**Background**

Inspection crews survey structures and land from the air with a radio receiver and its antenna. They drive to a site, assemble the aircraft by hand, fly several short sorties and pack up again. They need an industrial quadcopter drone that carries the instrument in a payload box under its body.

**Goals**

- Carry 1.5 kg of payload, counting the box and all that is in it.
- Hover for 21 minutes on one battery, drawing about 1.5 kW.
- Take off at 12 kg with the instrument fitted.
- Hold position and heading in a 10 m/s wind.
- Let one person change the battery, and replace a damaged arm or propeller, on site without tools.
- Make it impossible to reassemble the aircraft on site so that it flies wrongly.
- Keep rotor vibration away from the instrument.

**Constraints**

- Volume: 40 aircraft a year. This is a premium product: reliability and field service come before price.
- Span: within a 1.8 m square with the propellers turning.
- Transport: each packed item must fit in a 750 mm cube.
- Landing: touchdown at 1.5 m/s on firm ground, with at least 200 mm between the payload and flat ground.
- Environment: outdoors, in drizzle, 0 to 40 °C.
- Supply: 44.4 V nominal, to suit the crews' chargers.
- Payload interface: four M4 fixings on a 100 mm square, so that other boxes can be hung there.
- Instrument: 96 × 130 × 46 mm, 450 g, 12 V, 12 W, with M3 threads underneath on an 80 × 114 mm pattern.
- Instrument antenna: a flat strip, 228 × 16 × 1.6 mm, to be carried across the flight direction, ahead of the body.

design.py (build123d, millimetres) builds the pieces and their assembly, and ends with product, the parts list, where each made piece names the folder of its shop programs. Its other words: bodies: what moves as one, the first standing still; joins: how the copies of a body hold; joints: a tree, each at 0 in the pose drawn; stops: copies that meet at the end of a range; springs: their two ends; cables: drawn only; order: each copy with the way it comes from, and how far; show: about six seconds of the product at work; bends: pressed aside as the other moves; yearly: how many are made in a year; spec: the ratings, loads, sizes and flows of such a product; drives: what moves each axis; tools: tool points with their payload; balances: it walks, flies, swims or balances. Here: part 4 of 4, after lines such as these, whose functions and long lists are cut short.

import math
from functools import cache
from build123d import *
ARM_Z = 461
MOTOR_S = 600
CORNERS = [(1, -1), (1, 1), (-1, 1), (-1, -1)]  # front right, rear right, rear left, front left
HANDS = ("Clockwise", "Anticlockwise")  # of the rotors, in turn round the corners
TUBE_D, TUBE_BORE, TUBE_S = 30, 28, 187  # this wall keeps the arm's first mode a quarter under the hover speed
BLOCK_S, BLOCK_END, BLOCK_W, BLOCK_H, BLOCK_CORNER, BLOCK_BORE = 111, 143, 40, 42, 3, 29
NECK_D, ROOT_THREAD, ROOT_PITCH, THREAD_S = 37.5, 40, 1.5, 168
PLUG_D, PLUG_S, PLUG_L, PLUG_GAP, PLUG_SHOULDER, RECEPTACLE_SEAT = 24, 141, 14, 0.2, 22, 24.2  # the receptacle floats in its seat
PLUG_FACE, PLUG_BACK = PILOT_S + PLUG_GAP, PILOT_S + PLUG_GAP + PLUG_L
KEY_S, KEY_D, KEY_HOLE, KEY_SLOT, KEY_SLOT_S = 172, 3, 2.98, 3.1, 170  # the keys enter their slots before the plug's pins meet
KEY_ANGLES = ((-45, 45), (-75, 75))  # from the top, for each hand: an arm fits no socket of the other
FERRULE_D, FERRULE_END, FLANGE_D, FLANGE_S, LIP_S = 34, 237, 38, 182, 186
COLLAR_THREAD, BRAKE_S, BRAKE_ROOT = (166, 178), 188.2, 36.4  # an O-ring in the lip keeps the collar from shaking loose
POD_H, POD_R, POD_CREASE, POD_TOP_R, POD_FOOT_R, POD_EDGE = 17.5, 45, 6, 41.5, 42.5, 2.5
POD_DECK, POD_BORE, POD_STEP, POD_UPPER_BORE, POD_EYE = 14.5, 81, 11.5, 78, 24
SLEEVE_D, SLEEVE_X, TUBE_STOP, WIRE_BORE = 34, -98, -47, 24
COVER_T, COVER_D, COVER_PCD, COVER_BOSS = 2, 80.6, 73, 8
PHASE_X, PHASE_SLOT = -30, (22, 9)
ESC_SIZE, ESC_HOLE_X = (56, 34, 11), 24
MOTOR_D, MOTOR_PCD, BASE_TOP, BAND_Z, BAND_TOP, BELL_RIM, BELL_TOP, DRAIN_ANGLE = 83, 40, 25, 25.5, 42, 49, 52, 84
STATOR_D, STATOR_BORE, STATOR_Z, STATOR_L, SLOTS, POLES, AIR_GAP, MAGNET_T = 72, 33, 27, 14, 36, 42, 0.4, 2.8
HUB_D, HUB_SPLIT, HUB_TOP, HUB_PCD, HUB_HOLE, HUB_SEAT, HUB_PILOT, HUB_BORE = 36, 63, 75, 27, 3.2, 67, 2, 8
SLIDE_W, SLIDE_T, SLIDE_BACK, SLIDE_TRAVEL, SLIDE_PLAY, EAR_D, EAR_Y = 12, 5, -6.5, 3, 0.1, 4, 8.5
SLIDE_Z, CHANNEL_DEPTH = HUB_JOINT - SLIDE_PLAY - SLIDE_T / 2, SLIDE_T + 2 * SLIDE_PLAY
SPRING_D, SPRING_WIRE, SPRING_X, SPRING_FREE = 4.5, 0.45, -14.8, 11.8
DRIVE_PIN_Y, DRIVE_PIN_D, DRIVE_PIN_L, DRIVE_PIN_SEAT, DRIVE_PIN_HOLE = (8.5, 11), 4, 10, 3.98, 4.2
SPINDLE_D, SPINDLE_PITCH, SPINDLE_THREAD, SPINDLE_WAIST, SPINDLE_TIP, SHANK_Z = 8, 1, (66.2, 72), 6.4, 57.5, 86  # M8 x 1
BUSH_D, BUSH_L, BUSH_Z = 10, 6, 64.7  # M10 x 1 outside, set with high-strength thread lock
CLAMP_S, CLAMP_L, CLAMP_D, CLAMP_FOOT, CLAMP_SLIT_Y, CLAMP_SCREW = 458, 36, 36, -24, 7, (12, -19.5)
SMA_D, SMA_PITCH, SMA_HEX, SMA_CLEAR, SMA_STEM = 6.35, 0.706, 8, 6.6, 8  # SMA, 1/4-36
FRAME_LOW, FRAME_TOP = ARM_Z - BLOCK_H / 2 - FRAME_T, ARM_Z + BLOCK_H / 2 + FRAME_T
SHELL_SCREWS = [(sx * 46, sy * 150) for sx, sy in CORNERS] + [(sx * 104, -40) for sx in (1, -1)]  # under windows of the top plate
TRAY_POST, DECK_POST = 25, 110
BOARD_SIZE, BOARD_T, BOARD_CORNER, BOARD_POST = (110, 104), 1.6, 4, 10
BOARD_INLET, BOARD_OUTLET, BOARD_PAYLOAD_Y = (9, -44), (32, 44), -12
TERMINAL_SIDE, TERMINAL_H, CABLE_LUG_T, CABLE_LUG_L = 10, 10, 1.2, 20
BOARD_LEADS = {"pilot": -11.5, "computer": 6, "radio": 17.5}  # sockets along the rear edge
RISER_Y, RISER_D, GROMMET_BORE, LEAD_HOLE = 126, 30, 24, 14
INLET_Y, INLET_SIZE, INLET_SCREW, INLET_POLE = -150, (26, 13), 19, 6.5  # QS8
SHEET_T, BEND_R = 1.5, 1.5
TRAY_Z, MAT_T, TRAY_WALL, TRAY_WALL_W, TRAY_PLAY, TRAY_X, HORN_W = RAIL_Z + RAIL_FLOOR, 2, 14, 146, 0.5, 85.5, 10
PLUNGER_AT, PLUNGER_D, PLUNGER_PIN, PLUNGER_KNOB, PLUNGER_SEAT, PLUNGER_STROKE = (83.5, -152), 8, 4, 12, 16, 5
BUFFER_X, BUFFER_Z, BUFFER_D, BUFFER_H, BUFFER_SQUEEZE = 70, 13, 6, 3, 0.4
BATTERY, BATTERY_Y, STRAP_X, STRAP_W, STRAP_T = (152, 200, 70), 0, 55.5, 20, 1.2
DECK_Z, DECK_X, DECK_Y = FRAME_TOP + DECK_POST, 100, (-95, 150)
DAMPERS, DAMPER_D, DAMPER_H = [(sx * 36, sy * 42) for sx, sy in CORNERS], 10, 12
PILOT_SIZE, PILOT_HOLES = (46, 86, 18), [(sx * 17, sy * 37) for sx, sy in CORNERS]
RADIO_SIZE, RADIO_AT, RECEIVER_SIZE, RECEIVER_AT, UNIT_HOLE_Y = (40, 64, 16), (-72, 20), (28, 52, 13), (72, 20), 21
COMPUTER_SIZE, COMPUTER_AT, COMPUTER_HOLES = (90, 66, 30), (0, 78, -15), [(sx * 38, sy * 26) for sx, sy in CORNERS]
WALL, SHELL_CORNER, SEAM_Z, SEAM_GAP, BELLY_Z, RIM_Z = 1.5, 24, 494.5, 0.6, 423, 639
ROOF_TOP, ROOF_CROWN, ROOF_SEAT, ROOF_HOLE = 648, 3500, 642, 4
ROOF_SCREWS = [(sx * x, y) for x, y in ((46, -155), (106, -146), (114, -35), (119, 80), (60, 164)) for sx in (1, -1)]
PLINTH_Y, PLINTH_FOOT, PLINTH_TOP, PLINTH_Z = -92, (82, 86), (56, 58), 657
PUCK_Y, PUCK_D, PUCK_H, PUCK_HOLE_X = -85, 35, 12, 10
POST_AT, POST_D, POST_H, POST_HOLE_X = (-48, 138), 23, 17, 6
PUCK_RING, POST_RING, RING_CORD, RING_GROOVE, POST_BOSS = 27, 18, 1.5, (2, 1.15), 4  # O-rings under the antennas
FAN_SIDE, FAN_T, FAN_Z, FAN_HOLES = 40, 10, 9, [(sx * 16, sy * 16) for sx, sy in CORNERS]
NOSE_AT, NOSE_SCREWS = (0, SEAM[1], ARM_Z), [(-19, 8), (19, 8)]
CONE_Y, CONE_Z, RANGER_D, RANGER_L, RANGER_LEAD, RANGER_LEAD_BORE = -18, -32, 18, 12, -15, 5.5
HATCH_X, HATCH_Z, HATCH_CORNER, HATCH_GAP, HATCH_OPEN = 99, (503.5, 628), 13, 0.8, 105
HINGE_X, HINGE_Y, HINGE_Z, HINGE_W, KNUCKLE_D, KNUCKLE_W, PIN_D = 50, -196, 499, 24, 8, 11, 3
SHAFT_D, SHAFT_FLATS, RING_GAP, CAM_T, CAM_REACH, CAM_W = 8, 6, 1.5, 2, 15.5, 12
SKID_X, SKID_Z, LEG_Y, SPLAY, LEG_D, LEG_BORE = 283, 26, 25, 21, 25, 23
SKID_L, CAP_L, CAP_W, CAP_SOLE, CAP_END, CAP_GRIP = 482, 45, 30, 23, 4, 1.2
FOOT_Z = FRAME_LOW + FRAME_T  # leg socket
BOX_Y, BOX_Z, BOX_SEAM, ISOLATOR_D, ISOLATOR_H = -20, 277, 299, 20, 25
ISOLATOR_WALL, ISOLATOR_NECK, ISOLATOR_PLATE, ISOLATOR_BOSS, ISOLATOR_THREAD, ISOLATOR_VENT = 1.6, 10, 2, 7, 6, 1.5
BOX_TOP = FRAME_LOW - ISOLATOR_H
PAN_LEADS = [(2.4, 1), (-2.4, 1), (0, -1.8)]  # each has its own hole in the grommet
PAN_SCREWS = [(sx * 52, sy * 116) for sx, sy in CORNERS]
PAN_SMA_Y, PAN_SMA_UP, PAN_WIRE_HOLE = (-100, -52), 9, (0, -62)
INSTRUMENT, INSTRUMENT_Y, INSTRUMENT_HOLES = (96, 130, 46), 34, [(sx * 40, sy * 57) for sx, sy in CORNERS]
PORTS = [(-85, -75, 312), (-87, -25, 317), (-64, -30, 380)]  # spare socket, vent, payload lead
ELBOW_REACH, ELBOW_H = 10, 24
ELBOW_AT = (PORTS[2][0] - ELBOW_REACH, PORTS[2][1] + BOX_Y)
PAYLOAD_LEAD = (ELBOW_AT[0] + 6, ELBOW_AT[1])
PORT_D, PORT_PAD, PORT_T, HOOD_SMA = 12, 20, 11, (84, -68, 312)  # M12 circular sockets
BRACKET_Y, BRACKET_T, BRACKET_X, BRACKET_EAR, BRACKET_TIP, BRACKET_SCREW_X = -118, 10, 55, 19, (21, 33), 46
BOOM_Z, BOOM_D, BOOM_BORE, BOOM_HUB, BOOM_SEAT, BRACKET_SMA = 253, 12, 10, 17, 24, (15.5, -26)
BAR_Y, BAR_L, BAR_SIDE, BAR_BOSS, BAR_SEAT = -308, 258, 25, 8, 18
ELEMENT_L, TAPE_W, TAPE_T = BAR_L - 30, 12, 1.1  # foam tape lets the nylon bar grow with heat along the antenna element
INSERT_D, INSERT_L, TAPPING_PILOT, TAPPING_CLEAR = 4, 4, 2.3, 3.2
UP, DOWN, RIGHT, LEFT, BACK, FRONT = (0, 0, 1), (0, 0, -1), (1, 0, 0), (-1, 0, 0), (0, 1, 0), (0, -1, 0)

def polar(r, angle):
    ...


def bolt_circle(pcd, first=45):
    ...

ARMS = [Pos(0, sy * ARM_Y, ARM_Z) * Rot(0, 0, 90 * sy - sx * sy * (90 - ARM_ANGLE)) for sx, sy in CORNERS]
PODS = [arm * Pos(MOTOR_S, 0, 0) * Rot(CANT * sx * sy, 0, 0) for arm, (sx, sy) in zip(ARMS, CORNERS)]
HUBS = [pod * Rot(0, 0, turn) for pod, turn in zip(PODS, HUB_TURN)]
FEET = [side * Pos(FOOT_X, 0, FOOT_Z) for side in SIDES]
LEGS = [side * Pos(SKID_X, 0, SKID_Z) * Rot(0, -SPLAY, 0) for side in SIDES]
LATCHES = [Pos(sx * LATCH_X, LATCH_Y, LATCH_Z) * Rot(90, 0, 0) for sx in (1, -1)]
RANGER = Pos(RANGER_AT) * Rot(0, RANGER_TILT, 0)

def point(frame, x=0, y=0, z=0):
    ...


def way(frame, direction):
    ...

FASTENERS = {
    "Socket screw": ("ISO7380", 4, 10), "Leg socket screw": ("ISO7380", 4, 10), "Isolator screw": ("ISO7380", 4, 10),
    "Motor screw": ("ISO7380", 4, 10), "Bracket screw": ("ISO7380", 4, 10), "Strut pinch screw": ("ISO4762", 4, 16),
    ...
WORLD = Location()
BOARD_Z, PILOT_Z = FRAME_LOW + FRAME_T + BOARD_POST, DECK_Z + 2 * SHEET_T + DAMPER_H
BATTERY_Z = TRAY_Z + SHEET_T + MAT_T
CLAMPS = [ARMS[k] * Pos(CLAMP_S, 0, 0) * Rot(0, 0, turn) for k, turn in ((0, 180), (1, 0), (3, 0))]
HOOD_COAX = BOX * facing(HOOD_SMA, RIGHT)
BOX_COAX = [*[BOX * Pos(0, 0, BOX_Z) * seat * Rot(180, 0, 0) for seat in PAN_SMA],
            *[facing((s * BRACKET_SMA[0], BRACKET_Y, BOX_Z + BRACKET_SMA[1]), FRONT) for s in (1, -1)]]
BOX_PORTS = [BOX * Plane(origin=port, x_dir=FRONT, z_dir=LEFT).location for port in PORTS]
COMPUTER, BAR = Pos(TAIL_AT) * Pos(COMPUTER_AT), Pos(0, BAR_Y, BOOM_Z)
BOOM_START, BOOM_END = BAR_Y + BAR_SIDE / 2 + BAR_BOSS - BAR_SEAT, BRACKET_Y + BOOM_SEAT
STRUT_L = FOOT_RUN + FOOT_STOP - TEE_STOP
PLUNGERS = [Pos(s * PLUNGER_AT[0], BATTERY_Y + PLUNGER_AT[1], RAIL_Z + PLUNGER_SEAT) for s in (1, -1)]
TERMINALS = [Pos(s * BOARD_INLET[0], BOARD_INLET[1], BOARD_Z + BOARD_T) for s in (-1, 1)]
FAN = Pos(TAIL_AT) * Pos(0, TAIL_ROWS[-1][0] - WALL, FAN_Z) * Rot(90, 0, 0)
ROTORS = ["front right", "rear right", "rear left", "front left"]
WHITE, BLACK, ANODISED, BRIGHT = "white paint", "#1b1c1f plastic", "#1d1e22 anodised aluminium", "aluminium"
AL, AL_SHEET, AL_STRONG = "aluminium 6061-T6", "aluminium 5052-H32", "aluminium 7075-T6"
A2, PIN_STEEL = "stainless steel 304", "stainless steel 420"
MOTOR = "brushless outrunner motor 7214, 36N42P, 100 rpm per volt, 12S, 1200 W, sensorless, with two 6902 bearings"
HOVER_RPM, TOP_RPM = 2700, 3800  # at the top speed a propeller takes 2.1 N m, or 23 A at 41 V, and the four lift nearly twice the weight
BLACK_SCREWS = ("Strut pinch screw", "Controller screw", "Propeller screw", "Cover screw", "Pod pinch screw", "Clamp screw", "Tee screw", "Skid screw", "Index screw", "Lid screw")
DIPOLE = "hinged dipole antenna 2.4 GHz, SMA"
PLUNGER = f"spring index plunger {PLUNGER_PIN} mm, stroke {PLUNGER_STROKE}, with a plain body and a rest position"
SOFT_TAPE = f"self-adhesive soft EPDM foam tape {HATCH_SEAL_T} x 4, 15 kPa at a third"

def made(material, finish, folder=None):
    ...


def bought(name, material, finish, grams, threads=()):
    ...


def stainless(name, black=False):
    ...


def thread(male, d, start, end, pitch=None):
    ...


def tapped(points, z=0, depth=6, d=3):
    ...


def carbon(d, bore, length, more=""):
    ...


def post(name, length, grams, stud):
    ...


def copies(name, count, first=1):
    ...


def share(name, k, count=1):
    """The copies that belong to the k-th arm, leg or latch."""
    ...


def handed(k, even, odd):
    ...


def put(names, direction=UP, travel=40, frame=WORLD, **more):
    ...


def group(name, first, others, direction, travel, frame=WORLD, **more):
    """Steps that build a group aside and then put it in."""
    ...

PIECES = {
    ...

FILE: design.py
    **{f"{hand} arm ferrule": made(AL, ANODISED) for hand in HANDS}, **{f"{hand} drive plate": made(AL_STRONG, ANODISED) for hand in HANDS},
    "Arm collar": {**made(AL, ANODISED), "threads": [thread(False, ROOT_THREAD, (COLLAR_THREAD[0], 0, 0), (COLLAR_THREAD[1], 0, 0), ROOT_PITCH)]},
    "Motor pod": made(AL, ANODISED), "Pod cover": made(AL_SHEET, ANODISED), "Antenna clamp": made("PA12", BLACK),
    "Black hub base": made(AL, ANODISED, "hub_base"), "Bright hub base": made(AL, BRIGHT, "hub_base"),
    "Black hub cap": made(AL, ANODISED), "Bright hub cap": made(AL, BRIGHT),
    **{name: {**made(PIN_STEEL, finish), "threads": [thread(True, SPINDLE_D, *[(0, 0, z) for z in SPINDLE_THREAD], SPINDLE_PITCH)]}
       for name, finish in (("Black spindle", "blackened steel"), ("Bright spindle", "stainless steel"))},
    "Release slide": made(AL_STRONG, ANODISED), "Release spring": made(A2, "stainless steel"),
    "Propeller plate": made(AL, ANODISED), "Tail gasket": made("foam", "black foam"), "Box gasket": made("foam", "black foam"),
    "Clockwise propeller": made("maple", "#c98545 varnish"), "Anticlockwise propeller": made("maple", "#c98545 varnish"),
    **{name: made("PA12", WHITE) for name in ("Lower shell", "Upper shell", "Roof", "Tail", "Nose", "Battery hatch", "Hinge block", "Right arm filler",
                                              "Left arm filler", "Leg fairing")},
    "Roof gasket": made("foam", "black foam"), "Roof strap": made("PA12", "#f2b705 paint"), "Latch lever": made("PA12", BLACK),
    "Latch cam": made(A2, "stainless steel"), "Skid tee": made("PA12", BLACK), "Skid cap": made("rubber EPDM", "black rubber"),
    "Box hood": made("PA12", "#1f3252 paint"), "Box pan": made(AL_SHEET, "#a9abae paint"), "Backing plate": made(AL_SHEET, BRIGHT),
    "Boom bracket": {**made(AL, ANODISED), "threads": [thread(False, SMA_D, (x, 0, BRACKET_SMA[1]), (x, BRACKET_T, BRACKET_SMA[1]), SMA_PITCH)
                                                       for x in (BRACKET_SMA[0], -BRACKET_SMA[0])]},
    "Antenna bar": made("PA12", BLACK), "Bar lid": made("acetal (POM)", BLACK),

    **{name: stainless(f"TAPPING {d}x{length}" if standard == "TAPPING" else f"{standard} M{d}x{length}", black=name in BLACK_SCREWS)
       for name, (standard, d, length) in FASTENERS.items()},
    **{name: {"bought": f"INSERT M3x{INSERT_L}"} for name in ("Shell insert", "Roof insert", "Hood insert")},
    "Clamp nut": stainless("ISO10511 M3", black=True), "Tee nut": stainless("ISO10511 M3", black=True), "Arm key": stainless(f"ISO2338 {KEY_D}x8"),
    "Hinge pin": stainless(f"ISO2338 {PIN_D}x{HINGE_W}"), "Drive pin": stainless(f"ISO2338 {DRIVE_PIN_D}x{DRIVE_PIN_L}"), "Skid nut": stainless("ISO10511 M3", black=True),
    "Receptacle screw": stainless("ISO4026 M3x8"), "Plug screw": stainless("ISO4026 M3x5"), "Tray buffer": {"bought": f"FOOT {BUFFER_D}x{BUFFER_H}"},
    "Cam washer": bought("large washer 3.7 x 11 x 0.8, ISO 7093", A2, "stainless steel", 0.5),
    "Disc spring": bought("disc spring 16 x 8.2 x 0.9, 1.25 high when free, DIN 2093 A16", "stainless spring steel 301", "blackened steel", 1),
    "Hub insert": bought("thin-wall thread insert M8 x 1 in M10 x 1, 6 long, dry lubricated", A2, "stainless steel", 1.3,
                         [thread(male, d, (0, 0, 0), (0, 0, BUSH_L), SPINDLE_PITCH) for male, d in ((True, BUSH_D), (False, SPINDLE_D))]),
    "Plunger body": bought(PLUNGER, A2, "stainless steel", 4), "Plunger pin": bought(PLUNGER, A2, BLACK, 3),
    "Tail fan": bought("axial fan 40 x 10, 12 V 1 W, 14 m3/h, IP55, with M3 inserts", "PBT-GF30", BLACK, 14, tapped(FAN_HOLES, depth=FAN_T)),
    "Power terminal": bought("solder-in power terminal M4, 16 pins, 150 A, tinned", "brass C360", "nickel", 7, tapped([(0, 0)], 0, TERMINAL_H, 4)),
    "Cable lug": bought("crimp cable lug 8 AWG, M4, tinned", "copper", "nickel", 3),
    "Corner seal": bought("neutral-cure silicone sealant, grey", "silicone", "#a9abae rubber", 0.3),
    **{f"{name} O-ring": {"bought": f"ORING {bore}x{cord}"} for name, bore, cord in (
        ("Arm", 27, RING_CORD), ("Collar", FERRULE_D, RING_CORD), ("Latch", SHAFT_D, 2), ("Satellite antenna", PUCK_RING, RING_CORD), ("Post antenna", POST_RING, RING_CORD))},
    "Hatch seal": bought(f"{SOFT_TAPE}, cut to 610", "foam", "black foam", 1), "Seam seal": bought(f"{SOFT_TAPE}, cut to 1130", "foam", "black foam", 2),
    "Frame standoff": post("female", BLOCK_H, 2.7, False), "Board post": post("female", BOARD_POST, 0.6, False),
    "Tray post": post("male-female", TRAY_POST, 1.8, True), "Deck post": post("male-female", DECK_POST, 9, True),
    "Arm tube": carbon(TUBE_D, TUBE_BORE, MOTOR_S + TUBE_STOP - TUBE_S, ", with two jig-drilled index holes"),
    "Antenna arm tube": carbon(TUBE_D, TUBE_BORE, MOTOR_S + TUBE_STOP - TUBE_S, ", with two jig-drilled index holes and a 6 mm hole"),
    "Leg strut": carbon(LEG_D, LEG_BORE, STRUT_L), "Skid": carbon(LEG_D, LEG_BORE, SKID_L, ", with two cross holes"),
    "Boom": carbon(BOOM_D, BOOM_BORE, BOOM_END - BOOM_START),
    "Motor base": bought(MOTOR, AL, BRIGHT, 55, tapped(bolt_circle(MOTOR_PCD), POD_H, BASE_TOP - POD_H, 4)),
    "Motor stator": bought(MOTOR, "electrical steel M270-35A", "dark grey paint", 105), "Motor winding": bought(MOTOR, "copper", "copper", 70),
    "Motor bearing outer ring": bought(MOTOR, "bearing steel 100Cr6", "steel", 10), "Motor bearing inner ring": bought(MOTOR, "bearing steel 100Cr6", "steel", 6),
    "Motor magnets": bought(MOTOR, "neodymium", "nickel", 45), "Motor flux ring": bought(MOTOR, "mild steel S235", "#1d1e22 paint", 45),
    "Motor bell": bought(MOTOR, AL, BRIGHT, 40, tapped(bolt_circle(HUB_PCD), BELL_TOP, -8)), "Motor shaft": bought(MOTOR, "stainless steel 420", "steel", 25),
    "Speed controller": bought("brushless speed controller 12S 60 A, potted", AL, "dark grey paint", 55, tapped([(ESC_HOLE_X, 0), (-ESC_HOLE_X, 0)])),
    "Arm receptacle": bought("round receptacle 24 mm, 2 x 40 A, signal and coax", "PA6-GF30", "#d9a400 plastic", 11),
    "Arm plug": bought("round plug 24 mm, 2 x 40 A, signal and coax", "PA6-GF30", "#d9a400 plastic", 11),
    "Battery": bought("hard-case lithium polymer battery 12S 44.4 V 16 Ah with handle, protection board and thermistor", "ABS", "#34373c plastic", 3800),
    "Battery strap": {**bought("hook-and-loop battery strap 20 x 700", "fabric", "#b3261e plastic", 9), "flexible": True},
    "Battery socket": bought("QS8 panel socket 110 A continuous", "PA6", BLACK, 22, tapped([(INLET_SCREW, 0), (-INLET_SCREW, 0)], depth=5)),
    "Battery plug": bought("QS8-S anti-spark plug 110 A continuous", "PA6", BLACK, 18),
    "Flight controller": bought("flight controller 5 V 2.5 W with gyroscopes, accelerometers and barometer", "ABS", "#3d3a8c plastic", 70, tapped(PILOT_HOLES)),
    "Data radio": bought("data and video radio 12 V 6 W", AL, "dark grey paint", 55, tapped([(0, UNIT_HOLE_Y), (0, -UNIT_HOLE_Y)])),
    "Command receiver": bought("command receiver 2.4 GHz, 5 V 0.5 W", "ABS", BLACK, 18, tapped([(0, UNIT_HOLE_Y), (0, -UNIT_HOLE_Y)])),
    "Mission computer": bought("edge computer 12 V 15 W in a finned case", AL, "dark grey paint", 190, tapped(COMPUTER_HOLES)),
    "Survey instrument": bought("survey receiver 12 V 12 W in a finned case", AL, BRIGHT, 450, tapped(INSTRUMENT_HOLES)),
    "Satellite antenna": bought("satellite receiver, antenna and compass puck 5 V", "ASA", BLACK, 20, tapped([(PUCK_HOLE_X, 0), (-PUCK_HOLE_X, 0)])),
    "Post antenna": bought("LTE stub antenna", "ASA", BLACK, 10, tapped([(POST_HOLE_X, 0), (-POST_HOLE_X, 0)])),
    "Pilot camera": bought("pilot camera 22 mm, 5 V 1 W", "ABS", "#08080a plastic", 18), "Range finder": bought("laser range finder 5 V 0.5 W", "ABS", BLACK, 5),
    "Antenna element": bought("printed dipole antenna strip", "FR4", "green", 11),
    "Antenna tape": bought(f"double-sided acrylic foam tape {TAPE_T} x {TAPE_W}, cut to {ELEMENT_L}", "foam", "black foam", 2),
    "Antenna base": bought(DIPOLE, "TPE", BLACK, 4, [thread(False, SMA_D, (0, 0, 0), (0, 0, 6), SMA_PITCH)]), "Antenna whip": bought(DIPOLE, "TPE", BLACK, 6),
    "Coax socket": bought("SMA bulkhead socket, gold plated", "brass C360", "brass", 3,
                          [thread(True, SMA_D, (0, 0, 0), (0, 0, -SMA_STEM), SMA_PITCH), thread(True, SMA_D, (0, 0, 2), (0, 0, 8), SMA_PITCH)]),
    "Antenna socket": bought("SMA socket with a plain shank, gold plated", "brass C360", "brass", 3, [thread(True, SMA_D, (0, 0, 2), (0, 0, 8), SMA_PITCH)]),
    "Bracket socket": bought("SMA bulkhead socket, gold plated", "brass C360", "brass", 3, [thread(True, SMA_D, (0, 0, 0), (0, 0, -SMA_STEM), SMA_PITCH)]),
    "Hood socket": bought("SMA socket with a plain shank, gold plated", "brass C360", "brass", 3),
    "Coax plug": bought("SMA cable plug, gold plated", "brass C360", "brass", 3, [thread(False, SMA_D, (0, 0, 0), (0, 0, 6), SMA_PITCH)]),
    "Coax nut": bought("SMA bulkhead nut 1/4-36", "brass C360", "brass", 0.4, [thread(False, SMA_D, (0, 0, 0), (0, 0, 2), SMA_PITCH)]),
    **{name: bought(sold_as, material, "nickel", grams, [thread(True, PORT_D, (0, 0, 0), (0, 0, -PORT_T - 4), 1)]) for name, sold_as, material, grams in (
        ("Panel socket", "M12 circular panel socket", "brass C360", 14), ("Box vent", "membrane vent plug M12", A2, 8),
        ("Elbow socket", "M12 circular panel socket with an angled plug, 4 A", "brass C360", 26))},
    "Panel nut": bought("panel nut M12 x 1", "brass C360", "nickel", 2, [thread(False, PORT_D, (0, 0, 0), (0, 0, 3), 1)]),
    "Payload isolator": bought("hollow silicone damper mount 20 x 25 for hanging loads, M4, 30 Shore A, 1.6 N/mm", "silicone", "dark grey rubber", 14,
                               tapped([(0, 0)], 0, ISOLATOR_THREAD, 4) + tapped([(0, 0)], ISOLATOR_H, -ISOLATOR_THREAD, 4)),
    "Controller damper": bought("silicone bobbin mount 10 x 12, M3", "silicone", "#7fb2d6 rubber", 2, tapped([(0, 0)], 0, 5) + tapped([(0, 0)], DAMPER_H, -5)),
    "Frame grommet": bought("cable grommet 30 x 24 for 2 mm sheet", "rubber EPDM", "black rubber", 2),
    "Lead grommet": bought("cable grommet 14 x 9 for 1.5 mm sheet", "rubber EPDM", "black rubber", 1),
    "Pan grommet": bought("sealing grommet 14 mm for three 2 mm cables and 1.5 mm sheet", "rubber EPDM", "black rubber", 1),
    "Deck grommet": bought("cable grommet 30 x 24 for 1.5 mm sheet", "rubber EPDM", "black rubber", 2)}
for name, piece in PIECES.items():
    if "folder" in piece:
        piece["folder"] = piece["folder"] or name.lower().replace(" ", "_")

bodies, joints, stops, springs, drives = {"frame": ["Bottom plate-1"]}, [], [], [], []
joins = [
    *[[insert, host, "press"] for name, host, count in (("Shell insert", "Lower shell-1", len(SHELL_SCREWS)), ("Roof insert", "Upper shell-1", len(ROOF_SCREWS)),
                                                         ("Hood insert", "Box hood-1", len(PAN_SCREWS))) for insert in copies(name, count)],
    *[[strap, "Battery-1", "tie"] for strap in copies("Battery strap", 2)], *[[strap, "Battery tray-1", "tie"] for strap in copies("Battery strap", 2)],
    ["Battery mat-1", "Battery tray-1", "glue"], ["Battery mat-1", "Battery-1", "glue"], ["Roof gasket-1", "Upper shell-1", "glue"],
    *[[seal, "Upper shell-1", "glue"] for seal in ("Hatch seal-1", "Seam seal-1", "Tail gasket-1")], ["Box gasket-1", "Box hood-1", "glue"],
    *[[bead, "Box pan-1", "glue"] for bead in copies("Corner seal", 4)], *[[terminal, "Power board-1", "solder"] for terminal in copies("Power terminal", 2)],
    ["Frame grommet-1", "Top plate-1", "snap"], ["Deck grommet-1", "Avionics deck-1", "snap"], ["Range finder-1", "Nose-1", "glue"],
    ["Battery plug-1", "Battery socket-1", "press"], ["Lead grommet-1", "Lower shell-1", "snap"], ["Pan grommet-1", "Box pan-1", "snap"],
    ["Antenna socket-1", "Antenna clamp-2", "glue"], ["Antenna socket-2", "Antenna clamp-3", "glue"], ["Hood socket-1", "Box hood-1", "glue"],
    ["Boom-1", "Boom bracket-1", "glue"], ["Boom-1", "Antenna bar-1", "glue"], ["Antenna tape-1", "Antenna bar-1", "glue"], ["Antenna element-1", "Antenna tape-1", "glue"]]
TUBES = [handed(k, "Arm tube", "Antenna arm tube") for k in range(4)]
SOCKETS, FERRULES, DRIVE_PLATES = ([handed(k, *[f"{hand} {name}" for hand in HANDS]) for k in range(4)] for name in ("arm socket", "arm ferrule", "drive plate"))
CLAMP_OF = {0: 0, 1: 1, 3: 2}
arm_steps, propeller_steps, leg_steps = [], [], []

for k, (where, arm, pod_at, hub) in enumerate(zip(ROTORS, ARMS, PODS, HUBS)):
    n, rotor, release, lock, hand_screw = k + 1, f"{where} rotor", f"{where} release", f"{where} collar", f"{where} spindle"
    base, cap, pin = handed(k, "Black hub base", "Bright hub base"), handed(k, "Black hub cap", "Bright hub cap"), handed(k, "Black spindle", "Bright spindle")
    blades = handed(k, "Clockwise propeller", "Anticlockwise propeller")
    fixed = [f"Motor base-{n}", f"Motor stator-{n}", f"Motor winding-{n}", *share("Motor bearing outer ring", k, 2)]
    turning = [f"Motor bell-{n}", f"Motor flux ring-{n}", f"Motor magnets-{n}", f"Motor shaft-{n}", *share("Motor bearing inner ring", k, 2)]
    bodies[rotor] = [*turning, base, cap, f"Hub insert-{n}", *share("Hub screw", k, 4), f"Release spring-{n}", blades, DRIVE_PLATES[k], *share("Drive pin", k, 2),
                     f"Propeller plate-{n}", f"Disc spring-{n}", *share("Propeller screw", k, 4)]
    bodies[release], bodies[lock], bodies[hand_screw] = [f"Release slide-{n}"], [f"Arm collar-{n}", f"Collar O-ring-{n}"], [pin]
    joints += [
        {"name": rotor, "type": "hinge", "on": "frame", "moves": rotor, "at": point(pod_at, 0, 0, STATOR_Z), "axis": way(pod_at, UP)},
        {"name": release, "type": "slide", "on": rotor, "moves": release, "at": point(hub, 0, 0, SLIDE_Z), "axis": way(hub, LEFT), "range": [0, SLIDE_TRAVEL]},
        {"name": hand_screw, "type": "screw", "on": rotor, "moves": hand_screw, "at": point(hub, 0, 0, BUSH_Z), "axis": way(hub, UP), "pitch": SPINDLE_PITCH,
         "range": [0, 360 * 7], "comes_out": True, "after": {release: SLIDE_TRAVEL}, "holds_by": [f"Release slide-{n}", pin]},
        {"name": lock, "type": "screw", "on": "frame", "moves": lock, "at": point(arm, THREAD_S), "axis": way(arm, RIGHT), "pitch": ROOT_PITCH,
         "range": [0, 360 * 10], "comes_out": True, "holds_by": [f"Collar O-ring-{n}", FERRULES[k]]}]
    stops += [{"joint": release, "at": end, "between": [f"Release slide-{n}", part]} for end, part in ((0, base), (SLIDE_TRAVEL, cap))]
    springs.append({"copy": f"Release spring-{n}", "from": [rotor, point(hub, SPRING_X, 0, SLIDE_Z)], "to": [release, point(hub, SLIDE_BACK, 0, SLIDE_Z)]})
    drives.append({"joint": rotor, "by": [f"Motor stator-{n}", f"Motor magnets-{n}"], "rated": 1.7, "peak": 2.6, "speed": TOP_RPM * 6, "brake": False})
    keys = share("Arm key", k, 2)
    joins += [*[[key, FERRULES[k], "press"] for key in keys], *[[dowel, DRIVE_PLATES[k], "press"] for dowel in share("Drive pin", k, 2)],
              [TUBES[k], FERRULES[k], "glue"], [f"Motor pod-{n}", TUBES[k], "clamp"]]
    arm_steps += group(f"{where} arm", FERRULES[k], [*[put(key, UP, 15, arm * Rot(angle, 0, 0)) for key, angle in zip(keys, KEY_ANGLES[k % 2])],
                                                    put(f"Arm O-ring-{n}", LEFT, 15, arm), put(f"Arm plug-{n}", LEFT, 30, arm), put(f"Plug screw-{n}", UP, 15),
                                                    put(TUBES[k], RIGHT, 60, arm)], RIGHT, 45, arm)
    arm_steps += [*group(f"{where} collar", f"Arm collar-{n}", [put(f"Collar O-ring-{n}", RIGHT, 10, arm)], RIGHT, 420, arm), put(f"Index screw-{n}", UP, 15)]
    if k in CLAMP_OF:
        c = CLAMP_OF[k]
        joins.append([f"Antenna clamp-{c + 1}", TUBES[k], "clamp"])
        arm_steps += [put(f"Antenna clamp-{c + 1}", RIGHT, 130, arm), put(share("Clamp screw", c, 2), BACK, 35, CLAMPS[c]), put(share("Clamp nut", c, 2), FRONT, 15, CLAMPS[c])]
        if c:
            arm_steps += [put(f"Antenna socket-{c}", DOWN, 20), put([f"Antenna base-{c}", f"Antenna whip-{c}"], DOWN, 20)]
    arm_steps += [put(f"Motor pod-{n}", RIGHT, 70, arm), put(f"Index screw-{n + 4}", DOWN, 15, pod_at),
                  put(share("Pod pinch screw", k, 4), UP, 30, pod_at), put(fixed + turning, UP, 20, pod_at),
                  put(share("Motor screw", k, 4), DOWN, 45, pod_at),
                  *group(f"{where} pod cover", f"Pod cover-{n}", [put(f"Speed controller-{n}", UP, 20, pod_at), put(share("Controller screw", k, 2), DOWN, 15, pod_at)], DOWN, 30, pod_at),
                  put(share("Cover screw", k, 4), DOWN, 15, pod_at), put(base, UP, 15, pod_at), put(f"Release slide-{n}", UP, 15, pod_at),
                  put(f"Release spring-{n}", UP, 15, pod_at), put(cap, UP, 20, pod_at), put(f"Hub insert-{n}", UP, 20, pod_at), put(share("Hub screw", k, 4), UP, 35, pod_at)]
    propeller_steps += group(f"{where} propeller", DRIVE_PLATES[k], [put(share("Drive pin", k, 2), DOWN, 15, pod_at), put(blades, UP, 20, pod_at),
                                                                     put(f"Propeller plate-{n}", UP, 20, pod_at), put(share("Propeller screw", k, 4), UP, 30, pod_at),
                                                                     put(f"Disc spring-{n}", UP, 10, pod_at), put(pin, UP, 45, pod_at)],
                             UP, 30, pod_at, aside={f"Release slide-{n}": way(hub, (-SLIDE_TRAVEL, 0, 0))})

for k, (side, leg, foot) in enumerate(zip(("right", "left"), LEGS, FEET)):
    n, latch, caps = k + 1, f"{side} latch", share("Skid cap", k, 2)
    joins += [[f"Leg socket-{n}", f"Leg strut-{n}", "clamp"], [f"Skid tee-{n}", f"Leg strut-{n}", "glue"], [f"Skid tee-{n}", f"Skid-{n}", "glue"],
              *[[cap, f"Skid-{n}", "press"] for cap in caps], [f"Hinge pin-{n}", f"Hinge block-{n}", "glue"]]
    leg_steps += group(f"{side} leg", f"Skid tee-{n}", [put(f"Skid-{n}", FRONT, 300), put(f"Leg strut-{n}", UP, 45, leg), put(share("Tee screw", k, 4), RIGHT, 40, leg),
                                                        put(share("Skid screw", k, 2), RIGHT, 50, leg), put(share("Tee nut", k, 4) + share("Skid nut", k, 2), LEFT, 15, leg),
                                                        put(caps[0], FRONT, 50), put(caps[1], BACK, 50)], DOWN, 60, leg)
    leg_steps.append(put(share("Strut pinch screw", k, 2), FRONT, 25, foot))
    bodies[latch] = [f"Latch lever-{n}", f"Latch cam-{n}", f"Cam screw-{n}", f"Cam washer-{n}", f"Latch O-ring-{n}"]
    joints.append({"name": latch, "type": "hinge", "on": "hatch", "moves": latch, "at": point(LATCHES[k]), "axis": (BACK, FRONT)[k], "range": [0, 90],
                   "holds_by": [f"Latch O-ring-{n}", "Battery hatch-1"]})
    stops += [{"joint": latch, "at": end, "between": [f"Latch lever-{n}", "Battery hatch-1"]} for end in (0, 90)]
    plunger, rail = f"{side} plunger", f"{side.capitalize()} battery rail-1"
    joins += [[f"Plunger body-{n}", rail, "glue"], [f"Tray buffer-{n}", rail, "glue"]]
    bodies[plunger] = [f"Plunger pin-{n}"]
    joints.append({"name": plunger, "type": "slide", "on": "frame", "moves": plunger, "at": point(PLUNGERS[k]), "axis": UP, "range": [0, PLUNGER_STROKE]})

bodies["hatch"] = ["Battery hatch-1"]
joints.insert(0, {"name": "hatch", "type": "hinge", "on": "frame", "moves": "hatch", "at": (0, HINGE_Y, HINGE_Z), "axis": RIGHT, "range": [0, HATCH_OPEN],
                  "after": {"right latch": 90, "left latch": 90}, "holds_by": "hand"})
stops.append({"joint": "hatch", "at": HATCH_OPEN, "between": ["Battery hatch-1", "Nose-1"]})

# To change the pack: open the hatch, pull its plug, lift both plungers, and draw it out on its tray by the handle.
bodies["battery"] = ["Battery tray-1", "Battery mat-1", "Battery-1", *copies("Battery strap", 2)]
joints.append({"name": "battery", "type": "slide", "on": "frame", "moves": "battery", "at": (0, BATTERY_Y, TRAY_Z), "axis": FRONT, "range": [0, 300], "comes_out": True,
               "after": {"right latch": 90, "left latch": 90, "hatch": HATCH_OPEN, "right plunger": PLUNGER_STROKE, "left plunger": PLUNGER_STROKE},
               "holds_by": ["Plunger pin-1", "Battery tray-1"]})
stops.append({"joint": "battery", "at": 0, "between": ["Battery tray-1", "Tray buffer-1"]})

order = [
    {"put": ["Bottom plate-1"]}, put(SOCKETS), *[put(f"Arm receptacle-{k + 1}", RIGHT, 50, arm) for k, arm in enumerate(ARMS)], put(copies("Receptacle screw", 4), UP, 15),
    put(copies("Leg socket", 2), UP, 60), put(copies("Frame web", 2) + copies("Frame standoff", 4) + copies("Board post", 4), UP, 60),
    put(copies("Socket screw", 16) + copies("Leg socket screw", 4) + copies("Web screw", 12) + copies("Standoff screw", 4) + copies("Board screw", 4), DOWN, 60),
    put(copies("Payload isolator", 4), DOWN), put(copies("Isolator screw", 4), UP, 60),
    *group("power board", "Power board-1", [put(copies("Power terminal", 2), UP, 15)], UP, 40), put(copies("Board screw", 4, 5)),
    put(copies("Cable lug", 2)), put(copies("Terminal screw", 2)),
    *group("lower shell", "Lower shell-1", [
        put(copies("Shell insert", len(SHELL_SCREWS)), UP, 70), put("Lead grommet-1", DOWN, 10),
        *group("nose", "Nose-1", [put("Pilot camera-1", BACK, 45), put("Range finder-1", DOWN, 20, RANGER)], FRONT, 15), put(copies("Nose screw", 2), BACK, 20),
        put(copies("Hinge block", 2), FRONT, 15), put(copies("Hinge screw", 4), BACK, 15)], DOWN, 120),
    put(copies("Shell screw", len(SHELL_SCREWS)), UP, 70),
    *group("top plate", "Top plate-1", [put("Frame grommet-1", UP, 10), put("Battery socket-1", UP, 20), put(copies("Inlet screw", 2), DOWN, 20)], UP, 40),
    put(copies("Socket screw", 16, 17) + copies("Leg socket screw", 8, 5) + copies("Web screw", 8, 13), UP, 25), put(copies("Tray post", 4) + copies("Deck post", 4), UP, 25),
    put(copies("Right arm filler", 2) + copies("Left arm filler", 2)), put(copies("Leg fairing", 2), UP, 80), *leg_steps,
    put(["Right battery rail-1", "Left battery rail-1"], UP, 100), put(copies("Tray screw", 4), UP, 100), put(copies("Tray buffer", 2), FRONT, 10),
    *[put([f"Plunger body-{n}", f"Plunger pin-{n}"], UP, 25) for n in (1, 2)],
    *group("deck", "Avionics deck-1", [
        put("Deck grommet-1", UP, 10), put(copies("Controller damper", 4) + ["Data radio-1", "Command receiver-1"], UP, 20),
        put(copies("Damper screw", 4) + copies("Avionics screw", 4, 5), DOWN, 15),
        *group("flight controller", "Controller plate-1", [put("Flight controller-1", UP, 20), put(copies("Avionics screw", 4), DOWN, 15)], UP, 20),
        put(copies("Damper screw", 4, 5), UP, 30)], UP, 20),
    *group("upper shell", "Upper shell-1", [
        put(copies("Roof insert", len(ROOF_SCREWS)), UP, 10), put("Roof gasket-1", UP, 10), put("Hatch seal-1", FRONT, 20),
        put("Seam seal-1", DOWN, 15), put("Tail gasket-1", BACK, 10),
        *group("tail", "Tail-1", [put("Tail fan-1", FRONT, 150), put(copies("Fan screw", 4), BACK, 20),
                                  put("Mission computer-1", FRONT, 130), put(copies("Computer screw", 4), DOWN, 25)], BACK, 20),
        put(copies("Tail screw", 4), FRONT, 25)], UP, 150),
    put(copies("Deck screw", 4), UP, 60),
    *group("battery", "Battery tray-1", [put("Battery mat-1", UP, 20), put("Battery-1", UP, 20), {"put": copies("Battery strap", 2), "in_place": "tied"}],
           FRONT, 310, aside={pin: (0, 0, PLUNGER_STROKE) for pin in copies("Plunger pin", 2)}),
    {"put": ["Battery plug-1"], "path": [(0, 0, 30), (0, -70, 0)]},
    *group("hatch", "Battery hatch-1", [put(copies("Latch lever", 2), FRONT, 45)], FRONT, 45),
    *[{"put": copies(name, 2), "path": [(0, 60, 0), (0, 0, 60)]} for name in ("Latch O-ring", "Latch cam", "Cam washer", "Cam screw")],
    put("Hinge pin-1", RIGHT, 30), put("Hinge pin-2", LEFT, 30),
    *group("roof", "Roof-1", [put(["Satellite antenna O-ring-1", "Post antenna O-ring-1"], UP, 15),
                              put(["Satellite antenna-1", "Post antenna-1", "Roof strap-1"], UP, 15), put(copies("Antenna screw", 4), DOWN, 25),
                              put(copies("Strap screw", 2), UP, 15)], UP, 20),
    put(copies("Roof screw", len(ROOF_SCREWS)), UP, 15), *arm_steps,
    *group("hood", "Box hood-1", [put(copies("Hood insert", 4), DOWN, 10), put("Box gasket-1", DOWN, 30), put(["Panel socket-1", "Box vent-1", "Elbow socket-1"], LEFT, 25),
                                  {"put": copies("Panel nut", 3), "path": [(20, 0, 0), (0, 0, -120)]}, put("Hood socket-1", RIGHT, 15)], DOWN, 20),
    put("Backing plate-1", DOWN, 140), put(copies("Isolator screw", 4, 5), DOWN, 140),
    *group("pan", "Box pan-1", [
        {"put": copies("Corner seal", 4), "in_place": "poured"},
        put(copies("Coax socket", 2), UP, 15, BOX_COAX[0]), put(copies("Coax nut", 2), DOWN, 12, BOX_COAX[0]), put(copies("Coax plug", 2), UP, 12, BOX_COAX[0]),
        put("Pan grommet-1", UP, 10), put("Survey instrument-1"), put(copies("Instrument screw", 4), DOWN, 15),
        *group("antenna", "Boom bracket-1", [
            put(copies("Bracket socket", 2), FRONT, 15), put("Boom-1", FRONT, 30),
            *group("bar", "Antenna bar-1", [put("Antenna tape-1", DOWN, 25), put("Antenna element-1", DOWN, 25),
                                            put("Bar lid-1", DOWN, 10), put(copies("Lid screw", 4), DOWN, 15)], FRONT, 25)], DOWN, 15),
        put(copies("Bracket screw", 2), UP, 30)], DOWN, 60),
    put(copies("Pan screw", 4), DOWN, 15), *propeller_steps]

RED, DARK, GREY, COAX = "red rubber", "black rubber", "grey rubber", "#8a6a3c rubber"


def lead(d, finish, *corners, on="frame"):
    """A cable along straight runs, bent at each corner."""
    points, radius = [Vector(corner) for corner in corners], 3.6 * d
    through = [(points[0], points[1] - points[0])]
    for a, b, c in zip(points, points[1:], points[2:]):
        into, out = (b - a).normalized(), (c - b).normalized()
        half = math.radians(into.get_angle(out)) / 2
        reach, middle = radius * max(math.tan(half), 0.25), b + (out - into).normalized() * radius * (1 / math.cos(half) - 1)
        through += [(b - into * reach, into), *[(middle, into + out)] * (half > 0.3), (b + out * reach, out)]
    through.append((points[-1], points[-1] - points[-2]))
    return {"d": d, "finish": finish, "through": [[on, point(Pos(p)), way(WORLD, heading.normalized())] for p, heading in through]}


def riser(hour, low, high):
    """The corners below and above the frame's grommet, at one of twelve places round it."""
    x, y = polar(GROMMET_BORE / 2 - 3.5, 90 - 30 * hour)
    return [(x, RISER_Y + y, low), (x, RISER_Y + y, high)]


def to_pilot(x):
    """The last corners of a lead into the flight controller's sockets."""
    return [(x, PILOT_SIZE[1] / 2 + 26, PILOT_PORTS), (x, PILOT_SIZE[1] / 2, PILOT_PORTS)]


def to_computer(x):
    return [point(COMPUTER, x, -COMPUTER_SIZE[1] / 2 - reach, COMPUTER_SIZE[2] / 2) for reach in (30, 0)]


def to_elbow(x):
    return [(PAYLOAD_LEAD[0] + x, PAYLOAD_LEAD[1], BELLY_Z - 2), (ELBOW_AT[0] + x, ELBOW_AT[1], PORTS[2][2] + ELBOW_H)]


def to_instrument(x, y):
    return [(x, y, INSTRUMENT_PORTS), (x, BOX_Y + INSTRUMENT_Y - INSTRUMENT[1] / 2, INSTRUMENT_PORTS)]


PILOT_PORTS, TAIL_PORTS, INSTRUMENT_PORTS = PILOT_Z + PILOT_SIZE[2] / 2, to_computer(0)[0][2], BOX_Z + SHEET_T + INSTRUMENT[2] / 2
PLUGS_Z, UNDER_BOARD, OVER_BOARD, BOARD_REAR = BOARD_Z + BOARD_T + 4, FOOT_Z + 4, FRAME_TOP - 9, BOARD_SIZE[1] / 2
RADIO_PORT = (RADIO_AT[1] + RADIO_SIZE[1] / 2, DECK_Z + SHEET_T + RADIO_SIZE[2] / 2)
RECEIVER_PORT = (RECEIVER_AT[1] + RECEIVER_SIZE[1] / 2, DECK_Z + SHEET_T + RECEIVER_SIZE[2] / 2)
ESC_END, ESC_MIDDLE, ESC_TOP = -ESC_SIZE[0] / 2, COVER_T - POD_H + 8, COVER_T - POD_H + ESC_SIZE[2]

# Rails, all
#   44.4 V, 34 A in hover, 64 A rated, 98 A for seconds: battery, whose protection board trips on a short >
#     QS8-S plug (110 A), which is the isolator > inlet socket > 8 AWG pair > bolted terminals J1 (150 A) of the power board, and its shunts
#   44.4 V, 16 A rated and 24 A peak an arm: board J2 to J5 > 12 AWG pair > arm receptacle and plug > speed controller (60 A) > three phase leads > motor
#   5 V, 3 A: fuse F1, converter U1 and J6 > flight controller, which feeds the satellite and compass puck, command receiver and range finder; J6 also reports volts and amperes
#   12 V, 3 A: fuse F2, converter U2 > J7 to the mission computer, which feeds the pilot camera and the tail fan, and J8 to the data radio
#   12 V, 3 A: fuse F3, converter U3 and J9 > elbow socket > survey instrument, whose data lead runs to the mission computer
# Each speed controller has a signal lead from the flight controller, reads the rotor's place from the windings, feeds back 5 A at most and stops when the signal stops.
# The stop button is the pilot's kill switch: the command receiver passes it to the flight controller, which drops all four signals. There are no brakes.
cables = []
for x, colour, terminal in zip((-INLET_POLE, INLET_POLE), (RED, DARK), TERMINALS):
    lug = [point(terminal, 0, -CABLE_LUG_L - run, TERMINAL_H + 3.5) for run in (14, 0)]
    cables += [lead(6, colour, (x, BATTERY_Y - BATTERY[1] / 2 - 6, BATTERY_Z + 48), (x, INLET_Y, BATTERY_Z + 48), (x, INLET_Y, FRAME_TOP + 28), on="battery"),
               lead(6, colour, (x, INLET_Y, FRAME_TOP - 12), (x, INLET_Y, BOARD_Z - 1), (x, INLET_Y + 30, BOARD_Z - 1), *lug)]

for k, (arm, pod_at, (sx, sy)) in enumerate(zip(ARMS, PODS, CORNERS)):
    outlet_y = sy * (BOARD_OUTLET[1] + 15)
    for side, colour in ((1, RED), (-1, DARK)):
        x = sx * BOARD_OUTLET[0] - sy * side * 3.6
        cables += [lead(4, colour, (x, outlet_y, PLUGS_Z), (x, outlet_y + sy * 18, PLUGS_Z), point(arm, 85, 5 * side, -2), point(arm, PLUG_S, 5 * side, -2)),
                   lead(4, colour, point(arm, PLUG_BACK, 5 * side, -2), point(arm, MOTOR_S - 110, 5 * side, -2), point(pod_at, -70, 5 * side, ESC_MIDDLE),
                        point(pod_at, ESC_END, 5 * side, ESC_MIDDLE))]
    cables += [lead(2.5, DARK, point(pod_at, ESC_END + 3, y, ESC_TOP), point(pod_at, ESC_END + 3, y, 1), point(pod_at, PHASE_X, y, POD_DECK - 3), point(pod_at, PHASE_X, y, STATOR_Z - 3))
               for y in (-4, 0, 4)]
    low, high = riser((5, 3, 9, 7)[k], OVER_BOARD, PILOT_PORTS)
    forward = [(sx * 20, 70, OVER_BOARD), (sx * 20, -75, OVER_BOARD)] * (sy < 0)
    cables += [lead(2, GREY, point(arm, PLUG_S, 0, 5), point(arm, 80, 0, 5), *forward[::-1], low, high, *to_pilot((6, 14, -14, -6)[k])),
               lead(2, GREY, point(arm, PLUG_BACK, 0, 5), point(arm, MOTOR_S - 110, 0, 5), point(pod_at, -55, 0, ESC_MIDDLE), point(pod_at, ESC_END, 0, ESC_MIDDLE))]
    if k % 2:  # antennas: the rear right one to the command receiver, the front left one to the data radio
        x, (y, z) = (RECEIVER_AT[0] + 5, RECEIVER_PORT) if sy > 0 else (RADIO_AT[0] - 11, RADIO_PORT)
        low, high = riser(2 if sy > 0 else 8, OVER_BOARD - 3, DECK_Z + 16)
        forward = [(-26, -80, OVER_BOARD), (-26, 70, OVER_BOARD)] * (sy < 0)
        cables += [lead(2, COAX, point(arm, PLUG_S, 0, 1), point(arm, 85, 0, 1), *forward, low, high, (x, y + 35, z), (x, y, z)),
                   lead(2, COAX, point(arm, PLUG_BACK, 0, 1), point(arm, CLAMP_S, 0, 1), point(arm, CLAMP_S, 0, CLAMP_FOOT + SMA_STEM))]
for name, hour, height, end in (("pilot", 6, PILOT_PORTS, to_pilot(-2)), ("computer", 12, TAIL_PORTS, to_computer(0)),
                                ("radio", 4, DECK_Z + 32, [(RADIO_AT[0], RADIO_PORT[0] + 40, RADIO_PORT[1]), (RADIO_AT[0], *RADIO_PORT)])):
    x = BOARD_LEADS[name]
    cables.append(lead(3, DARK, (x, BOARD_REAR, PLUGS_Z), (x, BOARD_REAR + 20, PLUGS_Z), *riser(hour, PLUGS_Z, height), *end))
lead_x, lead_y = PAYLOAD_LEAD
elbow_in, panel_in = (point(BOX_PORTS[k], 0, 0, -PORT_T - 4) for k in (2, 0))
wire_x, wire_y = PAN_WIRE_HOLE[0], PAN_WIRE_HOLE[1] + BOX_Y
cables += [
    lead(1.5, DARK, point(FAN, FAN_SIDE / 2, -10, 4), point(FAN, 34, -10, 4), point(COMPUTER, 34, COMPUTER_SIZE[1] / 2, FAN_Z - 10 - COMPUTER_AT[2])),  # fan
    # pilot camera, range finder, satellite puck, post antenna and the links on the deck
    lead(2, DARK, NOSE_AT, (0, -172, ARM_Z), (14, -150, UNDER_BOARD), (14, 90, UNDER_BOARD), *riser(1, UNDER_BOARD, TAIL_PORTS), *to_computer(17)),
    lead(1, DARK, point(Pos(NOSE_AT) * RANGER, 0, 0, RANGER_L), point(Pos(NOSE_AT), 0, CONE_Y, RANGER_LEAD), (0, -175, ARM_Z + RANGER_LEAD), (-14, -150, UNDER_BOARD),
         (-14, 90, UNDER_BOARD), *riser(10, UNDER_BOARD, PILOT_PORTS), *to_pilot(-10)),
    lead(2, DARK, (0, PUCK_Y, PLINTH_Z), (0, PUCK_Y, RIM_Z - 3), (2, 75, RIM_Z - 3), (2, 75, PILOT_PORTS), to_pilot(2)[1]),
    lead(2, COAX, (*POST_AT, ROOF_TOP - 1), (*POST_AT, TAIL_PORTS), *to_computer(-34)),
    lead(2, GREY, (RECEIVER_AT[0] - 5, *RECEIVER_PORT), (RECEIVER_AT[0] - 5, 70, RECEIVER_PORT[1]), (17, 70, PILOT_PORTS), to_pilot(17)[1]),
    lead(2, GREY, *to_pilot(10)[::-1], (22, 110, PILOT_PORTS + 6), (34, 165, DECK_Z + 8), *to_computer(34)),
    lead(2.5, GREY, (RADIO_AT[0] + 11, *RADIO_PORT), (RADIO_AT[0] + 11, 75, RADIO_PORT[1]), (-22, 160, DECK_Z + 8), *to_computer(-20)),
    # payload: power and data to the elbow socket, each with a bow for the isolators' travel, and on to the instrument
    lead(3.5, DARK, (-BOARD_SIZE[0] / 2, BOARD_PAYLOAD_Y, PLUGS_Z), (lead_x - 2, BOARD_PAYLOAD_Y, PLUGS_Z), (lead_x - 2, lead_y, FRAME_TOP), *to_elbow(-2)),
    lead(2.5, GREY, *to_elbow(2)[::-1], (lead_x + 2, lead_y, OVER_BOARD - 6), (-60, 55, OVER_BOARD - 6), *riser(11, OVER_BOARD - 12, TAIL_PORTS), *to_computer(-14)),
    lead(4, DARK, elbow_in, (-22, *elbow_in[1:]), (-22, -100, 340), *to_instrument(-22, -100)),
    lead(3, DARK, panel_in, (-55, *panel_in[1:]), *to_instrument(-37, -80)),
    # coaxial leads of the box: side sockets, the jumper outside, the bracket's sockets and the bar
    lead(2, COAX, point(HOOD_COAX, 0, 0, -SMA_STEM), point(HOOD_COAX, 0, 0, -24), *to_instrument(37, -80)),
    *[lead(2, COAX, point(seat, 0, 0, -SMA_STEM), point(seat, 0, 0, -18), *to_instrument(x, y)) for seat, x, y in zip(BOX_COAX, (-29, -41), (-112, -70))],
    lead(3, DARK, point(BOX_COAX[0], 0, 0, 20), point(BOX_COAX[0], 0, 0, 34), point(BOX_COAX[0], 12, 0, 68), point(BOX_COAX[1], -12, 0, 68), point(BOX_COAX[1], 0, 0, 34),
         point(BOX_COAX[1], 0, 0, 20)),
    *[lead(2, COAX, point(seat, 0, 0, -SMA_STEM), point(seat, 0, 0, -20), (wire_x + x, wire_y + y, BOOM_Z), (wire_x + x, wire_y + y, INSTRUMENT_PORTS), *to_instrument(3 * x, -64))
      for seat, (x, y) in zip(BOX_COAX[2:], PAN_LEADS)],
    lead(2, COAX, point(BAR, 0, WALL + TAPE_T + BOARD_T - BAR_SIDE / 2), *[(wire_x, wire_y + PAN_LEADS[2][1], z) for z in (BOOM_Z, INSTRUMENT_PORTS)], to_instrument(wire_x, 0)[1])]


def spin(turns):
    return {f"{where} rotor": 360 * turns * (-1, 1)[k % 2] for k, where in enumerate(ROTORS)}


product = {
    "name": "Inspection quadcopter drone with payload box",
    "yearly": 40,
    "pieces": PIECES,
    "bodies": bodies,
    "joins": joins,
    "joints": joints,
    "stops": stops,
    "springs": springs,
    "bends": [["Hatch seal-1", "Battery hatch-1"]],  # the shut hatch squeezes the foam by a third
    "drives": drives,
    "tools": [{"on": "Box hood-1", "at": (0, BOX_Y, BOX_TOP), "payload_kg": 1.5}],
    "balances": True,
    "cables": cables,
    "order": order,
    "show": [{"move": {"right latch": 90, "left latch": 90}, "seconds": 0.4}, {"move": {"hatch": HATCH_OPEN}, "seconds": 0.8},
             {"move": {"hatch": 0}, "seconds": 0.8}, {"move": {"right latch": 0, "left latch": 0}, "seconds": 0.4},
             {"move": spin(1), "seconds": 1}, {"move": spin(8), "seconds": 3, "steady": True}],
    "spec": {"grams": 12000, "volts": 44.4, "watts": 1500, "run_hours": 0.35, "use": "outdoor", "rpm": HOVER_RPM},
}
